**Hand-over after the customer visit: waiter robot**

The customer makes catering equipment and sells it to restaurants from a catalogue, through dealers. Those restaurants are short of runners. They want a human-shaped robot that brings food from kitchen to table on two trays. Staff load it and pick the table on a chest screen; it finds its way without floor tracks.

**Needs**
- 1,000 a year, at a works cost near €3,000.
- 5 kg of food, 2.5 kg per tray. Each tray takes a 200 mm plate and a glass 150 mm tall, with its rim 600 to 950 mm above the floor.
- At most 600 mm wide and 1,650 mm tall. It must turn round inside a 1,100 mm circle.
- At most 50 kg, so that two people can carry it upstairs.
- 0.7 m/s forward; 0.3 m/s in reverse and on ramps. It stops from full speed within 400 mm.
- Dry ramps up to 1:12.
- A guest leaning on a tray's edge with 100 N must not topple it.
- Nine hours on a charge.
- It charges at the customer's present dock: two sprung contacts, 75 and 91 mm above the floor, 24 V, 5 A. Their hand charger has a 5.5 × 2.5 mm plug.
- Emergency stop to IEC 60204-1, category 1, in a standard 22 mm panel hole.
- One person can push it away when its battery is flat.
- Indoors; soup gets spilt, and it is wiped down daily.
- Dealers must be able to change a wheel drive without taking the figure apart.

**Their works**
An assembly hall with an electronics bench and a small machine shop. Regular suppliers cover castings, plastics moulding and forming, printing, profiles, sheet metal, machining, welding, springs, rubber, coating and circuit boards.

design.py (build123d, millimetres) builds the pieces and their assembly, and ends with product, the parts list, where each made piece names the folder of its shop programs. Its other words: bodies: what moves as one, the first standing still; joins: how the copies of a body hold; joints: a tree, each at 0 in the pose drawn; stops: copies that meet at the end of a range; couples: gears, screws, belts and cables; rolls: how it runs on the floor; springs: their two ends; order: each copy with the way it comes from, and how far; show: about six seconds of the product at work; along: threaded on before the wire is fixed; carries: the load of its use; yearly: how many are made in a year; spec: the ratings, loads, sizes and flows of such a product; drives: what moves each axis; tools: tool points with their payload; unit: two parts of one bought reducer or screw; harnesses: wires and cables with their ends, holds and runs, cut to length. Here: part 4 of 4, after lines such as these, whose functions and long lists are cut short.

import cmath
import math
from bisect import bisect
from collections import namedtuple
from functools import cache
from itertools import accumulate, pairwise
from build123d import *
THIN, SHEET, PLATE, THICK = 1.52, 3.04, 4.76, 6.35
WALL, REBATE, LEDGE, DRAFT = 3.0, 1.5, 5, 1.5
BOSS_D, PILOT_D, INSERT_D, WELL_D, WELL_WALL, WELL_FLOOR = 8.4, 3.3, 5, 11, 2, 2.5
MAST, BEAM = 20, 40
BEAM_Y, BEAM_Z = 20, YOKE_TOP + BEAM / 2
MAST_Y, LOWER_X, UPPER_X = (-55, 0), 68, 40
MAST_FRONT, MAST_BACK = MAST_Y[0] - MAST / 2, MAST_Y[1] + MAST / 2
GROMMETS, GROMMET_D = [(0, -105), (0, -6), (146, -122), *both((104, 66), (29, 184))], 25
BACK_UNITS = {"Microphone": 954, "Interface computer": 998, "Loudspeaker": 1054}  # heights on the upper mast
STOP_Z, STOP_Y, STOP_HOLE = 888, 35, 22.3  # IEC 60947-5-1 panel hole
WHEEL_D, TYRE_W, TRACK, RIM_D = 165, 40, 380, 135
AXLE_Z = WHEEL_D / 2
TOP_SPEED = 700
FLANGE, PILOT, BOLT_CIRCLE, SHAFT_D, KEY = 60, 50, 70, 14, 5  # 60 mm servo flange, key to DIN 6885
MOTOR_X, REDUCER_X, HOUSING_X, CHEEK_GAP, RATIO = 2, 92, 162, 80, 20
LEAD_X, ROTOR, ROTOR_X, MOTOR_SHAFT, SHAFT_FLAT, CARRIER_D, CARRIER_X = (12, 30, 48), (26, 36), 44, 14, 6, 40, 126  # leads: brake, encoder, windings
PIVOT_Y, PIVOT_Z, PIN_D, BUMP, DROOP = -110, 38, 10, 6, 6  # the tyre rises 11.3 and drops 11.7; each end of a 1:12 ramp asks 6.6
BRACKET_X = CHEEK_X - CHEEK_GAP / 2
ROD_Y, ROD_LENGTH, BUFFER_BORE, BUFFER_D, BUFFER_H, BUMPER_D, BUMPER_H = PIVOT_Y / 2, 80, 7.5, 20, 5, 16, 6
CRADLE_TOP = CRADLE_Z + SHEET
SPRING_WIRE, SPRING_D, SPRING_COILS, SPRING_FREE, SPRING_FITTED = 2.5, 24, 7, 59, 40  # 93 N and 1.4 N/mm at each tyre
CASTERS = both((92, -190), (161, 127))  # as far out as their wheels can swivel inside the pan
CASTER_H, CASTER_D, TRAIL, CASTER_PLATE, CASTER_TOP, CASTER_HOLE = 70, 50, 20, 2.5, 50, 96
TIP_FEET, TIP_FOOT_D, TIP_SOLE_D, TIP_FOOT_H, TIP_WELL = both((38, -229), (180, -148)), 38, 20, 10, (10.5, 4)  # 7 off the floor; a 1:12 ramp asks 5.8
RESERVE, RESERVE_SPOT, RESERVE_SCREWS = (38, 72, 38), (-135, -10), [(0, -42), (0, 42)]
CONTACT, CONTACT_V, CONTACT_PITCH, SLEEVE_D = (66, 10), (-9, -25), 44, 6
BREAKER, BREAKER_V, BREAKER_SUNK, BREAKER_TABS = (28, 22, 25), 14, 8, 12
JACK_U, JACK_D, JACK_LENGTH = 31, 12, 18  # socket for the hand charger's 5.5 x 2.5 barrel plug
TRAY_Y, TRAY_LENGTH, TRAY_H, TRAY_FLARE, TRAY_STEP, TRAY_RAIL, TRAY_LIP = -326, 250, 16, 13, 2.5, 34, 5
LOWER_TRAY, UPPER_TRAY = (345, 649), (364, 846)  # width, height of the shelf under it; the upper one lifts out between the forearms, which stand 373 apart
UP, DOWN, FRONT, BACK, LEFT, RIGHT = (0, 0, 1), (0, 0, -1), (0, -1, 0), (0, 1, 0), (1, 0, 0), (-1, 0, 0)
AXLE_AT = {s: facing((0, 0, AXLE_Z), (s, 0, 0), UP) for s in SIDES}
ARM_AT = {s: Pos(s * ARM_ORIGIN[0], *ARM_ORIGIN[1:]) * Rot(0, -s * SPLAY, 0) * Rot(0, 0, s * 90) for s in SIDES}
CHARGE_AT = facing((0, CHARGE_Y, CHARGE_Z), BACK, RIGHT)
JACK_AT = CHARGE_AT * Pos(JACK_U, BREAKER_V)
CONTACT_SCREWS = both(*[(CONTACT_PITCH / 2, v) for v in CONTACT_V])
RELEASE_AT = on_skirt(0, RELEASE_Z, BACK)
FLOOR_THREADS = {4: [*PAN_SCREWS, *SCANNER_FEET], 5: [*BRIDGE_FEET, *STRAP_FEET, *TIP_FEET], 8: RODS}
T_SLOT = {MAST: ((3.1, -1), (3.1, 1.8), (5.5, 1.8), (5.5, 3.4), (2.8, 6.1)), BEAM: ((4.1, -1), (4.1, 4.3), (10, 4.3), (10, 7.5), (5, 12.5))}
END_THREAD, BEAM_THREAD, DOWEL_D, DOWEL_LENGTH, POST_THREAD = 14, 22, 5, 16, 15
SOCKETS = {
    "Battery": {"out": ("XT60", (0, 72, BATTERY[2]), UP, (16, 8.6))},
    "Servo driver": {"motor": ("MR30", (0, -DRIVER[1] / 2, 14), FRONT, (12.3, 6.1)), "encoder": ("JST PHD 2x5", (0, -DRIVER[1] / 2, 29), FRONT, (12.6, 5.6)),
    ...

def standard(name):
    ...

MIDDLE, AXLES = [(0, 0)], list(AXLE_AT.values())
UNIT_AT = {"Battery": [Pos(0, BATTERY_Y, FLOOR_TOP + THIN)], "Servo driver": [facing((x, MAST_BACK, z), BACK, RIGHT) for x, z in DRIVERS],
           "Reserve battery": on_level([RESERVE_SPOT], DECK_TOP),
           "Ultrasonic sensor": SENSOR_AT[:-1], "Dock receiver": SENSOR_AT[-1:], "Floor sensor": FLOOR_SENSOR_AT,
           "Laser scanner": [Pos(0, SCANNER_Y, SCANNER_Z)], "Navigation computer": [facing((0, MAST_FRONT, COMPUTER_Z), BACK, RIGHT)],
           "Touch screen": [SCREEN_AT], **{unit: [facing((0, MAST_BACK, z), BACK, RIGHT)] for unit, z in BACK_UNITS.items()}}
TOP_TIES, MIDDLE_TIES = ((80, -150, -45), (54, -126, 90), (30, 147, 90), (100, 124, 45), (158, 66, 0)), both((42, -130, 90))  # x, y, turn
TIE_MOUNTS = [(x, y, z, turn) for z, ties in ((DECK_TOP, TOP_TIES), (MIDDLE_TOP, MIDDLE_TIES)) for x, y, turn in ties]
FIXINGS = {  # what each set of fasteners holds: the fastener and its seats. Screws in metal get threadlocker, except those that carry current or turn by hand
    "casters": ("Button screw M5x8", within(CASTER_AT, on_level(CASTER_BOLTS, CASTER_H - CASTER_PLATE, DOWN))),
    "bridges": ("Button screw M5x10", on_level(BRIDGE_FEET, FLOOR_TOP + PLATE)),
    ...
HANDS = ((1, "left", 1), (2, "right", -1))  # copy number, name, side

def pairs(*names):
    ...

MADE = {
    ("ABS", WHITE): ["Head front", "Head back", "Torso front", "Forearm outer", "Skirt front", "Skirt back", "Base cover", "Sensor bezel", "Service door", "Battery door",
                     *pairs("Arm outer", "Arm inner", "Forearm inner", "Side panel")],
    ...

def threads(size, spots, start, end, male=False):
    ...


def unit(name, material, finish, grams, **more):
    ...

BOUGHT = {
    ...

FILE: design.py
    "Contact sleeve": unit(f"spacer sleeve {SLEEVE_D} x 4.3 x {WELL_FLOOR}", "brass", "brass", 0.3),
    **{f"Slot nut {slot} M{size}": unit(f"T-slot nut M{size}, slot {slot}{kind}", "steel", "zinc steel", slot / 2,
                                        threads=threads(size, MIDDLE, -0.6, -T_SLOT[profile_size][1][1] - 3.4))
       for slot, profile_size, size, kind in ((6, MAST, 5, ", with spring ball"), (8, BEAM, 5, ""), (8, BEAM, 6, ""))},
    "Tie mount": unit("self-adhesive cable tie mount 19 x 19", "PA6", "white plastic", 0.8),
    "Post stud": {"bought": "ISO4026 M6x25"},
    "Dowel": {"bought": f"ISO2338 {DOWEL_D}x{DOWEL_LENGTH}"},
    "Elbow dowel": unit("locating pin DIN 6321 B 6 x 7, round", "steel", "steel", 1.8),
    "Diamond pin": unit("locating pin DIN 6321 C 6 x 7, flattened", "steel", "steel", 1.4),
    "Clinch nut": {"bought": "CLINCH M6"},
    "Lock nut M8": {"bought": "ISO7040 M8"},
    "Washer M4": {"bought": "ISO7089 M4"},
    **{name: {"bought": standard(name)} for name, _ in FIXINGS.values() if "screw" in name},
}
PIECES = {name: {"folder": name.lower().replace(" ", "_"), "material": material, "finish": finish}
          for (material, finish), names in MADE.items() for name in names} | BOUGHT
PIECES["Bottom plate"]["threads"] = [thread for size, spots in FLOOR_THREADS.items() for thread in threads(size, spots, 0, THICK)]


def some(name, last, first=1):
    return [f"{name}-{k}" for k in range(first, last + 1)]


def two(name, n):
    """The two copies of one side."""
    return some(name, 2 * n, 2 * n - 1)


def used(use, share=1, of=1):
    """The copies of one set of fasteners, or a share of them, each with its seat."""
    name, places = FIXINGS[use]
    uses = list(FIXINGS)
    before = sum(len(FIXINGS[other][1]) for other in uses[:uses.index(use)] if FIXINGS[other][0] == name)
    count = len(places) // of
    return {f"{name}-{before + k + 1}": places[k] for k in range((share - 1) * count, share * count)}


def put(names, way=None, travel=40):
    step = {"put": [names] if isinstance(names, str) else names}
    return {**step, "from": list(way), "travel": travel} if way else step


def fasten(use, share=1, of=1, travel=25):
    """Steps that drive a set of fasteners, each along its own axis."""
    ways = {}
    for name, place in used(use, share, of).items():
        ways.setdefault(tuple(round(v, 5) for v in Plane(place).z_dir), []).append(name)
    return [put(names, way, travel) for way, names in ways.items()]


def group(name, steps, way, travel):
    return [{"group": name, "steps": steps}, put(f"@{name}", way, travel)]


def caster_steps(n):
    return [put([f"Caster {part}-{n}" for part in ("plate", "fork", "wheel")], DOWN, 60), *fasten("casters", n, len(CASTERS))]


def suspension_steps(n, hand, side):
    return [put(f"Rebound buffer-{n}", UP, 110), put(f"Swing bracket {hand}-1", UP, 130), put(f"Pivot pin-{n}", (side, 0, 0), 100), put(two("Pin clip", n), UP),
            *(put(f"{name}-{n}", UP, 90) for name in ("Bump stop", "Spring", "Spring seat", "Lock nut M8"))]


def drive_steps(n, hand, side):
    out, inward = (side, 0, 0), (-side, 0, 0)
    first, second = zip(two("Bearing outer ring", n), two("Bearing inner ring", n))
    hub = [put(f"Bearing housing-{n}"), put(list(first), out), put([f"Outer spacer-{n}", f"Inner spacer-{n}"], out), put(list(second), out),
           put(f"Thrust ring-{n}", out), put(f"Bore circlip-{n}", out), put(f"Wheel hub-{n}", out, 50), put(f"Hub circlip-{n}", inward)]
    drive = [put([f"Reducer-{n}", f"Reducer input-{n}", f"Reducer output-{n}"]), put(f"Key-{n}", UP),
             put([f"Servomotor-{n}", f"Motor shaft-{n}"], inward), *fasten("motors", n, 2), *group(f"{hand} hub", hub, out, 50), *fasten("housings", n, 2)]
    return [*group(f"{hand} drive", drive, out, 270), *fasten("drive units", n, 2)]


def wheel_steps(n, _, side):
    """A wheel passes under the skirt's hem, rises into the middle deck, and goes onto its spigot."""
    return [{"put": [f"Wheel rim-{n}", f"Tyre-{n}"], "path": [[5 * side, 0, 0], [0, 0, -15], [80 * side, 0, 0]]}, *fasten("wheels", n, 2)]


def arm_steps(n, hand, side):
    beam, inward = (side, 0, 0), tuple(Plane(ARM_AT[side]).y_dir)
    out = tuple(-v for v in inward)
    pins = [put([f"Elbow dowel-{k}", f"Diamond pin-{k}"], way) for k, way in ((2 * n - 1, out), (2 * n, inward))]
    arm = [put(f"Forearm core {hand}-1"), *fasten("elbow nuts", n, 2), put(f"Forearm inner {hand}-1", (-side, 0, 0), 100), put(f"Forearm outer-{n}", out),
           *fasten("forearms", n, 2), *fasten("hands", n, 2), put(f"Hand insert-{n}", inward), put(f"Forearm insert-{n}", out),
           *group(f"{hand} elbow", [put(f"Elbow block-{n}"), *pins], out, 40),
           put(f"Arm inner {hand}-1", out), put(f"Arm core-{n}", out), *fasten("elbows", n, 2, 45)]
    return [put(two("Dowel", n), beam), put(f"Shoulder stub-{n}", beam, 80), *fasten("stubs", n, 2, 100), put(f"Shoulder cover {hand}-1", beam, 100),
            *group(f"{hand} arm", arm, out, 40), *fasten("shoulders", n, 2), put(f"Arm outer {hand}-1", out), *fasten("arms", n, 2),
            put(f"Arm insert {hand}-1", out)]


TOP_MOUNTS, MIDDLE_MOUNTS = some("Tie mount", len(TOP_TIES)), some("Tie mount", len(TIE_MOUNTS), len(TOP_TIES) + 1)
ORDER = [
    put("Bottom plate-1"),
    *group("front casters", [put("Front bridge-1"), *caster_steps(1), *caster_steps(2)], UP, 60),
    *(step for n, hand, _ in HANDS for step in group(f"{hand} rear caster", [put(f"Caster bridge-{n}"), *caster_steps(n + 2)], UP, 60)), *fasten("bridges"),

    *(step for n, hand, _ in HANDS for step in group(
        f"{hand} pivot", [put(f"Pivot block-{n}"), put(f"Pivot bush-{2 * n - 1}", LEFT), put(f"Pivot bush-{2 * n}", RIGHT)], UP, 40)),
    put(some("Lower post", 6), UP), *fasten("blocks and posts"), *fasten("guides", travel=110),
    *(step for hand in HANDS for step in suspension_steps(*hand)),
    put("Battery tray-1", UP, 140), put("Battery-1", UP, 140),
    *(step for n in (1, 2, 3) for step in group(f"strap {n}", [put(f"Battery strap-{n}"), put(f"Battery pad-{n}", DOWN)], UP, 140)), *fasten("strap"),
    *group("middle deck", [
        put("Middle deck-1"), put(some("Battery door bracket", 2), DOWN), *fasten("door brackets"),
        put(["Middle deck grommet-1", *MIDDLE_MOUNTS], UP),
        {"put": some("Floor sensor", 2), "path": [[0, -23, 0], [0, 0, -40]]}, *fasten("floor sensors")], UP, 100),
    *fasten("middle deck"), *(step for hand in HANDS for step in drive_steps(*hand)), put(some("Post stud", 4), UP), put(some("Upper post", 4), UP),
    *group("top deck", [put("Top deck-1"), put([*some("Lower upright", 4), *some("Top deck grommet", len(GROMMETS))], UP), *fasten("mast foot")], UP, 40),
    *fasten("top deck"), put(["Front bracket-1", *some("Rear bracket", 2), *some("Ultrasonic sensor", 4), "Dock receiver-1"], UP),
    put([*some("Floor sensor", 4, 3), "Reserve battery-1"], UP), *fasten("skirt brackets"), *fasten("sensors"), *fasten("reserve"),
    put(TOP_MOUNTS, UP), *fasten("board feet"), put(["Power board-1", "Control board-1"], UP), *fasten("boards"),
    {"group": "charging panel", "steps": [put("Charging panel-1"), put([*some("Charging contact", 2), "Main switch-1", "Charger socket-1"], BACK, 50),
                                          put("Socket nut-1", FRONT), *fasten("contact sleeves"), *fasten("contact washers"), *fasten("contacts")]},
    *group("battery door", [put("Battery door-1"), put("@charging panel", BACK)], BACK, 220), *fasten("battery door", 1, 2),
    put(list(used("panel nuts")), UP, 480), put("Computer panel-1", FRONT), *fasten("computer panel"), put("Navigation computer-1", BACK, 100), *fasten("computer"),
    put(list(used("driver nuts")), UP, 420), put(some("Servo driver", 2), BACK, 100), *fasten("drivers"),
    *group("upper mast", [put("Waist plate-1"), put([*some("Upper upright", 4), "Mast grommet-1"], UP), *fasten("upper mast")], UP, 40), *fasten("waist plate"),
    put(list(used("lowest nuts")), UP, 230), put(list(used("unit nuts")), UP, 160), put([f"{name}-1" for name in BACK_UNITS], BACK), *fasten("back units"),
    *group("skirt", [
        put(["Skirt strip left-1", "Skirt strip right-1"]), put("Side panel left-1", LEFT), put("Side panel right-1", RIGHT),
        put("Skirt front-1", FRONT, 200), put("Skirt back-1", BACK, 200), *fasten("door inserts"), put("Door gasket-1", BACK)], UP, 960),
    *fasten("skirt front"), *fasten("skirt back"), put("Sensor bezel-1", FRONT), put("Waist-1", UP, 350), *fasten("waist"),
    put("Release button-1", Plane(RELEASE_AT).z_dir), put("Service door-1", BACK, 80), *fasten("service door"),
    # Wheels, base cover, scanner and pan go on with the skirt in place, and so come off for service without it
    *(step for hand in HANDS for step in wheel_steps(*hand)),
    *group("base cover", [put("Base cover-1"), put(some("Cover post", 2), DOWN), *fasten("cover front"),
                          put("Cover link-1", RIGHT), put("Cover link-2", LEFT), *fasten("cover links")], FRONT, 360),
    *fasten("cover posts"), *fasten("battery door", 2, 2),
    *group("scanner", [put("Scanner bracket-1"), put("Laser scanner-1", UP), *fasten("scanner")], DOWN, 140), *fasten("scanner bracket"),
    put("Base pan-1", DOWN, 60), *fasten("pan"), put(some("Anti tip foot", len(TIP_FEET)), DOWN), *fasten("feet"),
    put("Shoulder plate-1", UP), *fasten("shoulder plate"), put("Mast grommet-2", UP),
    *group("shoulder beam", [put("Shoulder beam-1"), put([*used("beam nuts"), *used("neck and back nuts")], LEFT, 200)], UP, 40), *fasten("beam"),
    *group("back", [put("Torso back-1"), put("Stop button-1", BACK, 60), put("Panel nut-1", FRONT)], BACK, 200), *fasten("torso back"), *fasten("shoulder blades"),
    *(step for hand in HANDS for step in arm_steps(*hand)),
    {"group": "tray frame", "steps": [put("Tray frame-1"), put("Tray upright left-1", LEFT), put("Tray upright right-1", RIGHT)]},
    *group("shelves", [put("Upper shelf-1"), put("@tray frame", DOWN), *fasten("hangers")], FRONT, 260), *fasten("shelf"),
    # Screen, front shell and head go on after the arms, and so come off without them
    *group("screen", [put(["Touch screen-1", "Screen gasket-1", "Screen glass-1"]), put("Chest bracket-1", BACK), *fasten("screen")], FRONT, 60),
    *fasten("chest foot"), *fasten("chest top"),
    *group("chest", [put("Torso front-1"), put("Chest panel-1", FRONT)], FRONT, 250), *fasten("torso front"),
    *group("neck post", [put("Neck post-1"), put("Neck foot-1", DOWN), *fasten("neck post")], UP, 170), *fasten("neck foot"),
    *group("neck", [put("Neck-1"), put("Head bracket-1", UP), *fasten("neck")], UP, 130), *fasten("head bracket"),
    *fasten("face feet"), put("Face board-1", FRONT), *fasten("face"),
    *group("face", [put("Head front-1"), put("Visor-1", FRONT)], FRONT, 120), *fasten("head front"),
    *group("back of head", [put("Head back-1"), put("Ear trim left-1", LEFT), put("Ear trim right-1", RIGHT)], BACK, 120), *fasten("head back"),
    put("Service hatch-1", BACK), *fasten("hatch"),
    *(step for n, name in enumerate(("upper", "lower"), 1) for step in (
        *group(f"{name} tray", [put(f"{name.capitalize()} tray-1"), *fasten("tray inserts", n, 2)], UP, 120), *fasten(f"{name} tray"))),
]

# Bezel and inserts cover screws: they sit on double-sided tape, and peel off
GLUED = [("Visor-1", "Head front-1"), ("Chest panel-1", "Torso front-1"), ("Door gasket-1", "Skirt back-1"), ("Sensor bezel-1", "Skirt front-1"),
         ("Charging panel-1", "Battery door-1"), *zip(some("Battery pad", 3), some("Battery strap", 3)),
         *((mount, "Top deck-1") for mount in TOP_MOUNTS), *((mount, "Middle deck-1") for mount in MIDDLE_MOUNTS),
         *(pair for n, hand, _ in HANDS for pair in (
             (f"Ear trim {hand}-1", "Head back-1"), (f"Arm insert {hand}-1", f"Arm outer {hand}-1"), (f"Forearm insert-{n}", f"Forearm outer-{n}"),
             (f"Hand insert-{n}", f"Forearm inner {hand}-1"), (f"Shoulder cover {hand}-1", f"Arm inner {hand}-1"),
             *((f"Skirt strip {hand}-1", panel) for panel in ("Skirt front-1", "Skirt back-1", f"Side panel {hand}-1"))))]
CASTER_NAMES = [f"{hand} {end} caster" for end in ("front", "rear") for _, hand, _ in HANDS]


# ======== Wiring
def spot(place, point=(0, 0, 0)):
    return [round(v, 2) for v in (place * Pos(point)).position]


def heading(place, way):
    return [round(v, 4) for v in (place * Pos(way)).position - place.position]


def end(copy, by, place, at, out, **more):
    return {"on": copy, "by": by, "at": spot(place, at), "out": heading(place, out), **more}


def socket(name, which, n=1):
    plug, at, out, _ = SOCKETS[name][which]
    place = UNIT_AT[name][n - 1]
    return end(f"{name}-{n}", plug, place, at, out, row=heading(place, LEFT))


def header(name, ref, **more):
    return {"board": f"{name} board-1", "ref": ref, **more}


def tie(copy, *at, along=UP):
    return {"tie": copy, "at": list(at), "along": list(along)}


def on_mount(n, bundle=4):
    x, y, z, turn = TIE_MOUNTS[n - 1]
    return tie(f"Tie mount-{n}", x, y, z + 5.2 + bundle / 2, along=heading(Rot(0, 0, turn), BACK))


def cores(nets, colours, size, amps, first="a", second="b", pin=1):
    """Single wires that run pin to pin."""
    return [[net, f"{first}.{k + pin}", f"{second}.{k + 1}", f"{size} {colour}", amps] for k, (net, colour) in enumerate(zip(nets.split(), colours.split()))]


def lead(name, after, a, b, way, cover=None, holds=None, **conductors):
    """A harness with two ends."""
    run = {"via": ["a", *way, "b"], **({"cover": cover} if cover else {})}
    return {"name": name, "after": after, "ends": {"a": a, "b": b}, "holds": holds or {}, "runs": [run], **conductors}


def ready_made(kind, d, amps):
    return [{"kind": kind, "d": d, "from": "a", "to": "b", "amps": amps}]


ENCODER = zip("+5V GND A A_NOT B B_NOT HALL_U HALL_V HALL_W".split(), "red black white brown green yellow grey pink blue".split())
ENCODER_CABLE = [{"kind": "10x0.08 screened robot cable", "d": 5, "from": "a", "to": "b",
                  "cores": [[net, str(pin), str(pin), colour, 0.1] for pin, (net, colour) in enumerate(ENCODER, 1)]}]
SIDE_WAYS = {  # free lengths, the points that the fitter leads a run through, and its ties
    "left": {"motor": [325, [62, 8, 165], [96, 44, 195], [107, 63, 233], [98, 50, 290], "m", 68],
             "encoder": [325, [46, 6, 168], [86, 44, 192], [101, 68, 233], [86, 54, 296], "e", 95],
             "brake": [252, [14, -14, 156], [18, -48, 186], [3, -6, 232], [6, 4, 280]],
             "supply": [220, [-50, 100, 305], [35, 26, 310], "s", 124], "can": [135, "c", 104], "sensor": [95, "t", 105, [105, -108, 278]]},
    "right": {"motor": [325, [-62, 8, 165], [-96, 44, 195], [-107, 63, 233], [-98, 50, 290], "m", 68],
              "encoder": [325, [-46, 6, 168], [-86, 44, 192], [-101, 68, 233], [-86, 54, 296], "e", 95],
              "brake": [252, [-14, -14, 156], [-18, -48, 186], [-3, -6, 232], [-6, 4, 280]],
              "supply": [135, "s", 124], "can": [315, [128, 48, 320], [20, 56, 330], [-45, 18, 335], "c", 104],
              "sensor": [142, [-5, -150, 248], "t", 135, [100, -124, 254], [121, -100, 282]]}}


def side_harnesses(n, hand, side):
    """Motor, encoder, brake, driver and front ranger of one side."""
    name, net, labelled = hand.capitalize(), hand.upper(), {"keyed": f"label and length: {hand}"}
    brake, encoder, motor = (end(f"Servomotor-{n}", "lead", AXLE_AT[side], (FLANGE / 2 + 6, 0, x), LEFT) for x in LEAD_X)
    ways, upright = SIDE_WAYS[hand], f"Lower upright-{n + 2}"
    return [
        lead(f"{name} motor", "Servo driver-1", motor, socket("Servo driver", "motor", n), ways["motor"], "sleeve",
             {"m": tie(upright, side * (LOWER_X + 5), MAST_BACK + 4, 375)}, wires=cores("U V W", "yellow green blue", "AWG16 silicone", 5)),
        lead(f"{name} encoder", "Servo driver-1", encoder, socket("Servo driver", "encoder", n), ways["encoder"],
             holds={"e": tie(upright, side * (LOWER_X - 5), MAST_BACK + 3, 360)}, cables=ENCODER_CABLE),
        lead(f"{name} brake", "Power board-1", brake, header("Power", f"J{8 + n}", **labelled), ways["brake"], "sleeve",
             wires=cores("BRAKE GND", "brown black", "AWG24 flex", 0.25)),
        lead(f"{name} drive supply", "Servo driver-1", header("Power", f"J{2 + n}", **labelled), socket("Servo driver", "supply", n) | labelled, ways["supply"], "twisted",
             {"s": tie(upright, side * LOWER_X - MAST / 2 - 3.5, 6, 345)}, wires=cores(f"GND {net}_DRIVE", "black red", "AWG16 silicone", 5)),
        lead(f"{name} CAN", "Servo driver-1", header("Control", f"J{1 + n}", **labelled), socket("Servo driver", "can", n), ways["can"], "twisted",
             {"c": tie(upright, side * LOWER_X + MAST / 2 + 1.7, 6, 368)}, wires=cores("CAN_H CAN_L GND RUN", "yellow green black orange", "AWG26", 0.05)),
        lead(f"{name} sensor", "Control board-1", socket("Ultrasonic sensor", "port", n), header("Control", f"J{3 + n}", **labelled), ways["sensor"], "sleeve",
             {"t": on_mount(n)}, wires=cores(f"+5V {net}_TRIGGER {net}_ECHO GND", SENSOR_COLOURS, "AWG26", 0.02))]


# Rails. Battery 24 V 20 Ah ("Battery") -> PACK -> main switch with 30 A breaker ("Main switch") -> +24V.
#   The dock ("Charging") or the hand charger ("Hand charging") feeds PACK at 5 A, each through its own diodes and F4 (7.5 A), with the switch on or off.
#   DRIVE 24 V, 10 A rated, 24 A peak: relays K1 and K2 (30 A, in series, with precharge) -> F1, F2 (15 A) -> "drive supply" (XT30) -> servo drivers (15 A peak)
#     -> "motor" (MR30); feedback by "encoder", commands and quick stop by "CAN". There is no fan.
#   BRAKE 24 V 0.5 A: K1 -> F8 (1 A) -> Q1 -> both motor brakes ("brake", 0.25 A each). Unfed, they hold 6.4 N m at each wheel, where a 1:12 ramp asks 1.8.
#   STOP 24 V 0.1 A: F3 (3 A) -> stop button ("Trunk") -> both relay coils and the drivers' quick-stop inputs. When the button opens, the drivers ramp down
#     within 0.8 s while the coils live on the charge of C2; after 1 to 2.3 s the relays drop, cut the drives and let the brakes close (IEC 60204-1, category 1).
#   RELEASE 24 V 0.5 A: PACK -> F5 (2 A), or with a dead pack the reserve battery ("Reserve") -> F7 (1 A), each through a diode
#     -> release button ("Trunk"), which lifts the brakes while it is held, to push the robot by hand.
#   Under about 22 V both converters switch themselves off, before the pack's own cut-off at 19 V.
#   12 V 3 A (U1, behind F3): navigation computer 1.25 A ("Computer supply"); interface computer 1.2 A ("Trunk"), which feeds "Screen", "Face", "Loudspeaker", "Microphone".
#   5 V 3 A (U2, behind F3): control board ("Board link"), front rangers ("sensor"), "Rear sensors" and "Floor sensors", 0.3 A.
#     The scanner takes 0.5 A from the computer's USB ("Scanner").
SENSOR_COLOURS, HEAVY_CUPS = "red white blue black", {"mm2": 3.5}  # the solder cups of an XT60 are made for AWG12
HARNESSES = [
    lead("Battery", "Power board-1", header("Power", "J1", keyed="pins on the board", **HEAVY_CUPS), socket("Battery", "out") | HEAVY_CUPS,
         [255, [38, 154, 312], [29, 184, 250], [27, 185, 222]], wires=cores("GND PACK", "black red", "AWG12 silicone", 12)),
    # Spades and rings go onto the charging panel on the bench; the plugs go to the board once the door is on
    lead("Main switch", "@battery door", header("Power", "J8", keyed="sockets on the board", **HEAVY_CUPS),
         end("Main switch-1", "spade 6.3", CHARGE_AT, (0, BREAKER_V, -BREAKER_SUNK - BREAKER[2] - 8), DOWN, row=list(LEFT), pitch=BREAKER_TABS, after="Main switch-1"),
         [345, [0, 154, 312], [-29, 184, 250], [-29, 184, 218], [-60, 200, 180], [-34, 214, 135]], wires=cores("PACK +24V", "red orange", "AWG12 silicone", 12)),
    {"name": "Charging", "after": "@battery door",
     "ends": {"board": header("Power", "J2"),
              **{pole: end(list(used("contacts"))[k], "ring M4", CHARGE_AT, (*CONTACT_SCREWS[k], -WELL_FLOOR - 0.8), RIGHT, row=list(FRONT), after=list(used("contacts"))[k])
                 for pole, k in (("plus", 0), ("minus", 2))}},
     "holds": {"y": {"at": [26, 250, 88], "along": list(BACK)}},
     "runs": [["board", 300, [54, 150, 298], [34, 180, 250], [34, 181, 222], [38, 215, 150], "y"], ["y", 60, "plus"], ["y", 60, "minus"]],
     "wires": [["CHARGE", "plus.1", "board.2", "AWG18 red", 5], ["GND", "minus.1", "board.1", "AWG18 black", 5]]},
    lead("Hand charging", "@battery door", header("Power", "J12", keyed="either charging inlet will do"),
         end("Charger socket-1", "lead", JACK_AT, (0, 0, -JACK_LENGTH), DOWN, after="Charger socket-1"),
         [440, [50, 108, 318], [-14, 150, 322], [-34, 181, 250], [-34, 181, 222], [-42, 222, 160]], "twisted", wires=cores("GND HAND_CHARGE", "black red", "AWG18", 5)),
    lead("Reserve", "Power board-1", header("Power", "J11"), end("Reserve battery-1", "lead", UNIT_AT["Reserve battery"][0], (0, 24, RESERVE[2]), UP),
         [120, [-104, 30, 305]], "twisted", wires=cores("RESERVE GND", "red black", "AWG22", 0.5)),
    *(harness for hand in HANDS for harness in side_harnesses(*hand)),
    {"name": "Rear sensors", "after": "Control board-1",
     "ends": {"board": header("Control", "J9"), "floor": header("Control", "J10", keyed="label and length: rear"),
              **{name: socket(unit, "port", n) | {"keyed": f"label and length: {name}"} for name, unit, n in (
                  ("left", "Ultrasonic sensor", 3), ("right", "Ultrasonic sensor", 4), ("dock", "Dock receiver", 1),
                  ("left floor", "Floor sensor", 3), ("right floor", "Floor sensor", 4))}},
     "holds": {"r": on_mount(3), "s": on_mount(4, 6), "t": on_mount(5, 6)},
     "runs": [["right", 110, [-35, 146, 247], "r"], ["right floor", 150, [-70, 143, 275], [-35, 141, 247], "r"], ["dock", 55, "r"],
              ["r", 80, [72, 141, 241], "s"], ["left", 70, [74, 142, 247], "s"], ["left floor", 72, [76, 141, 270], "s"],
              {"via": ["s", 90, "t", 110, [170, 25, 270], "board"], "cover": "sleeve"}, ["t", 135, [166, 30, 285], [150, 6, 290], "floor"]],
     "wires": [*(wire for k, (name, nets) in enumerate((("left", "LEFT_REAR_TRIGGER LEFT_REAR_ECHO"), ("right", "RIGHT_REAR_TRIGGER RIGHT_REAR_ECHO"), ("dock", "LEFT_DOCK RIGHT_DOCK")))
                 for wire in cores(f"+5V {nets} GND", SENSOR_COLOURS, "AWG26", 0.02, "board", name, 1 + 4 * k)),
               *(wire for n, hand, _ in HANDS for wire in cores(f"+5V {hand.upper()}_REAR_FLOOR GND", "red yellow black", "AWG26", 0.03, "floor", f"{hand} floor", 3 * n - 2))]},
    {"name": "Floor sensors", "after": "Control board-1",
     "ends": {"board": header("Control", "J8", keyed="label and length: front"), **{hand: socket("Floor sensor", "port", n) for n, hand, _ in HANDS}},
     "holds": {"y": {"at": [*GROMMETS[2], 212], "along": list(UP)}, "s": on_mount(6), "t": on_mount(7)},
     "runs": [["board", 115, [146, -112, 275], "y"], ["y", 135, [110, -116, 182], "s", 86, "t"],
              ["y", 150, [150, -150, 175], [125, -165, 210], "left"], ["t", 150, [-110, -120, 180], [-115, -140, 212], "right"]],  # slack lets the sensors down
     "wires": [wire for n, hand, _ in HANDS for wire in cores(f"+5V {hand.upper()}_FLOOR GND", "red yellow black", "AWG26", 0.03, "board", hand, 3 * n - 2)]},
    lead("Board link", "Control board-1", header("Power", "J7"), header("Control", "J1"), [105, [92, 35, 295]], "sleeve",
         wires=cores("+5V GND ENABLE CLOSE LIFT RUN BATTERY_SENSE DRIVE_SENSE CHARGE_SENSE", "red black white grey brown orange yellow blue green", "AWG24", 0.2)),
    lead("Computer supply", "Navigation computer-1", header("Power", "J6"), socket("Navigation computer", "supply"), [115, [-36, 0, 285], "u", 100], "twisted",
         {"u": tie("Lower upright-2", MAST / 2 + 2 - LOWER_X, -49, 320)}, wires=cores("+12V GND", "yellow black", "AWG22", 1.25)),
    lead("Serial link", "Navigation computer-1", header("Control", "J6"), socket("Navigation computer", "serial"), [80, "u", 112], "twisted",
         {"u": tie("Lower upright-1", 74, MAST_FRONT + MAST + 2, 320)}, wires=cores("TX RX GND", "white green black", "AWG24", 0.01)),
    lead("Scanner", "Navigation computer-1", socket("Laser scanner", "port"), socket("Navigation computer", "usb"),  # its slack lets the scanner down clear of the base
         [450, [0, -150, 80], [0, -100, 45], [0, -62, 75], [0, -100, 130], [0, -105, 160], [0, -105, 235], "u", 120],
         holds={"u": tie("Lower upright-1", LOWER_X - MAST / 2 - 2.5, -60, 305)}, cables=ready_made("USB cable", 4, 0.5)),
    {"name": "Trunk", "after": "Interface computer-1",
     "ends": {"board": header("Power", "J5"), "computer": socket("Interface computer", "supply"),
              "stop": end("Stop button-1", "spade 4.8", Pos(0, STOP_Y, STOP_Z), (0, -37, 0), FRONT, row=list(LEFT), pitch=10),
              "release": end("Release button-1", "spade 4.8", RELEASE_AT, (0, 0, -27), DOWN, row=list(LEFT), pitch=10)},
     "holds": {**{f"u{k}": tie("Lower upright-4", MAST / 2 + 3.5 - LOWER_X, -6, z) for k, z in enumerate((342, 424, 618, 756))},
               "y": {"at": [-4, -36, 872], "along": list(UP)}},
     "runs": [{"via": ["board", 90, "u0", 84, "u1", 196, "u2", 140, "u3", 142, [-4, -30, 825], "y"], "cover": "braid"}, ["u2", 160, [-35, 10, 690], "release"],
              ["y", 145, [-12, -34, 960], "computer"], ["y", 140, [0, -50, 925], [8, -52, 895], "stop"]],
     "wires": [*cores("+12V GND", "yellow black", "AWG20", 1.2, "board", "computer"), *cores("VIN STOP", "red orange", "AWG20", 0.1, "board", "stop", 3),
               *cores("RELEASE BRAKE", "violet brown", "AWG20", 0.5, "board", "release", 5)]},
    lead("Network", "Interface computer-1", socket("Navigation computer", "lan"), socket("Interface computer", "lan"),
         [130, "t", 91, "u", 298, [4, -30, 825], [6, -30, 860], [18, -52, 930]],
         holds={name: tie("Lower upright-1", LOWER_X - MAST / 2 - 3, -49, z) for name, z in (("t", 650), ("u", 740))}, cables=ready_made("Cat6", 5, 0.1)),
    *(lead(name, "Interface computer-1", end(f"{name}-1", "lead", UNIT_AT[name][0], (SOCKETS["Interface computer"][port][1][0], 0, 0), DOWN),
           socket("Interface computer", port), [50], "twisted", wires=cores(f"{port.upper()} {port.upper()}_RETURN", "red black", size, amps))
      for name, port, size, amps in (("Loudspeaker", "speaker", "AWG26", 1.1), ("Microphone", "microphone", "AWG28", 0.01))),
    lead("Screen", "@screen", socket("Interface computer", "video"), socket("Touch screen", "video"), [100], cables=ready_made("USB cable", 4, 0.6)),
    lead("Face", "@neck post", socket("Interface computer", "face"), header("Face", "J1", after="Face board-1"),
         [76, [-25, -40, 1016], "s", 149, [-3, -32, 1090], [0, -26, 1110], "t", 132, "u", 140, [0, -6, 1340], [0, -12, 1390]], "sleeve",
         {"s": tie("Upper upright-2", MAST / 2 + 2 - UPPER_X, -49, 1047),
          **{name: tie("Neck post-1", 0, BEAM_Y - MAST / 2 - 2, z) for name, z in (("t", 1165), ("u", 1295))}},
         wires=cores("+5V GND DATA CLOCK LATCH", "red black white yellow blue", "AWG26", 0.1)),
]

product = {
    "name": "Restaurant waiter robot",
    "yearly": 1000,
    "pieces": PIECES,
    "bodies": {
        "frame": ["Bottom plate-1"],
        # The pivot pins float between their clips, and are counted with the swing arms
        **{f"{hand} swing arm": [f"Swing bracket {hand}-1", *two("Bearing outer ring", n), *two("Pin clip", n), *used("motors", n, 2), *used("housings", n, 2),
                                 *used("drive units", n, 2), *(f"{name}-{n}" for name in ("Pivot pin", "Servomotor", "Reducer", "Bearing housing", "Outer spacer", "Thrust ring", "Bore circlip"))]
           for n, hand, _ in HANDS},
        **{f"{hand} wheel": [*(f"{name}-{n}" for name in ("Wheel hub", "Reducer output", "Key", "Inner spacer", "Hub circlip", "Wheel rim", "Tyre")),
                             *two("Bearing inner ring", n), *used("wheels", n, 2)] for n, hand, _ in HANDS},
        **{f"{hand} rotor": [f"Motor shaft-{n}", f"Reducer input-{n}"] for n, hand, _ in HANDS},
        **{f"{name} {part}": [f"Caster {part}-{n}"] for n, name in enumerate(CASTER_NAMES, 1) for part in ("fork", "wheel")},
    },
    "joins": [
        *([*pair, "glue"] for pair in GLUED),
        *([bush, f"Pivot block-{n}", "press"] for n, _, _ in HANDS for bush in two("Pivot bush", n)),
        *([race, f"Wheel hub-{n}", "press"] for n, _, _ in HANDS for race in two("Bearing inner ring", n)),
        *([clinch, f"Forearm core {hand}-1", "press"] for n, hand, _ in HANDS for clinch in two("Clinch nut", n)),
        *([dowel, "Shoulder beam-1", "press"] for dowel in some("Dowel", 4)),
        *([dowel, f"Elbow block-{n}", "press"] for n, _, _ in HANDS for dowel in two("Elbow dowel", n) + two("Diamond pin", n)),
        *([f"{buffer}-{n}", f"Guide bolt-{n}", "press"] for n, _, _ in HANDS for buffer in ("Rebound buffer", "Bump stop")),
        *([insert, "Skirt back-1", "press"] for insert in used("door inserts")),
        *([insert, f"{name} tray-1", "press"] for n, name in enumerate(("Upper", "Lower"), 1) for insert in used("tray inserts", n, 2)),
        *([f"{upright}-1", "Tray frame-1", "weld"] for upright in pairs("Tray upright")),
        ["Main switch-1", "Charging panel-1", "snap"], ["Release button-1", "Skirt back-1", "snap"],
        ["Upper tray-1", "Upper shelf-1", "rests"], ["Lower tray-1", "Tray frame-1", "rests"],
    ],
    "joints": [
        *(joint for _, hand, side in HANDS for joint in (
            {"name": f"{hand} suspension", "type": "hinge", "on": "frame", "moves": f"{hand} swing arm", "at": [side * BRACKET_X, PIVOT_Y, PIVOT_Z],
             "axis": [-1, 0, 0], "range": [-BUMP, DROOP]},
            {"name": f"{hand} wheel", "type": "hinge", "on": f"{hand} swing arm", "moves": f"{hand} wheel", "at": [side * TRACK / 2, 0, AXLE_Z], "axis": [1, 0, 0]},
            {"name": f"{hand} rotor", "type": "hinge", "on": f"{hand} swing arm", "moves": f"{hand} rotor", "at": [side * REDUCER_X, 0, AXLE_Z], "axis": [1, 0, 0]})),
        *(joint for name, (x, y) in zip(CASTER_NAMES, CASTERS) for joint in (
            {"name": f"{name} swivel", "type": "hinge", "on": "frame", "moves": f"{name} fork", "at": [x, y, CASTER_H], "axis": [0, 0, 1]},
            {"name": f"{name} wheel", "type": "hinge", "on": f"{name} fork", "moves": f"{name} wheel", "at": [x, y + TRAIL, CASTER_D / 2], "axis": [1, 0, 0]})),
    ],
    "stops": [{"joint": f"{hand} suspension", "at": angle, "between": [f"Swing bracket {hand}-1", f"{stop}-{n}"]}
              for n, hand, _ in HANDS for angle, stop in ((-BUMP, "Bump stop"), (DROOP, "Rebound buffer"))],
    "springs": [{"copy": f"Spring-{n}", "from": [f"{hand} swing arm", [side * BRACKET_X, ROD_Y, CRADLE_TOP]],
                 "to": ["frame", [side * BRACKET_X, ROD_Y, CRADLE_TOP + SPRING_FITTED]]} for n, hand, side in HANDS],
    "couples": [{"follows": f"{hand} rotor", "drive": f"{hand} wheel", "ratio": RATIO, "between": [f"Reducer input-{n}", f"Reducer output-{n}"], "unit": True}
                for n, hand, _ in HANDS],
    "drives": [{"joint": f"{hand} wheel", "by": [f"Servomotor-{n}", f"Motor shaft-{n}"], "rated": 5.7, "peak": 14,
                "speed": round(math.degrees(TOP_SPEED / AXLE_Z)), "brake": True} for n, hand, _ in HANDS],
    "rolls": {"along": list(FRONT), "wheels": [*([f"{hand} wheel", f"Tyre-{n}"] for n, hand, _ in HANDS),
                                               *([f"{name} wheel", f"Caster wheel-{n}"] for n, name in enumerate(CASTER_NAMES, 1))]},
    "tools": [{"on": f"{name} tray-1", "at": [0, TRAY_Y, z + WALL], "payload_kg": 2.5} for name, (_, z) in (("Upper", UPPER_TRAY), ("Lower", LOWER_TRAY))],
    "carries": [{"on": ["Upper tray-1", "Lower tray-1"], "newtons": 50}],
    "order": ORDER,
    "harnesses": HARNESSES,
    "show": [
        {"light": True, "seconds": 0.4}, {"move": {"roll": 420}, "seconds": 1.2},
        *({"move": {"roll": way, "left suspension": lift, "right suspension": lift}, "seconds": 0.2, "steady": True} for way, lift in ((480, -4), (540, 0))),
        {"move": {"roll": 900}, "seconds": 1.2}, {"light": True, "seconds": 0.8},
        {"move": {"roll": 800, **{f"{name} swivel": 180 for name in CASTER_NAMES}}, "seconds": 0.7}, {"move": {"roll": 500}, "seconds": 1.6}],
    "spec": {"grams": 45000, "volts": 24, "watts": 50, "run_hours": 9},
}
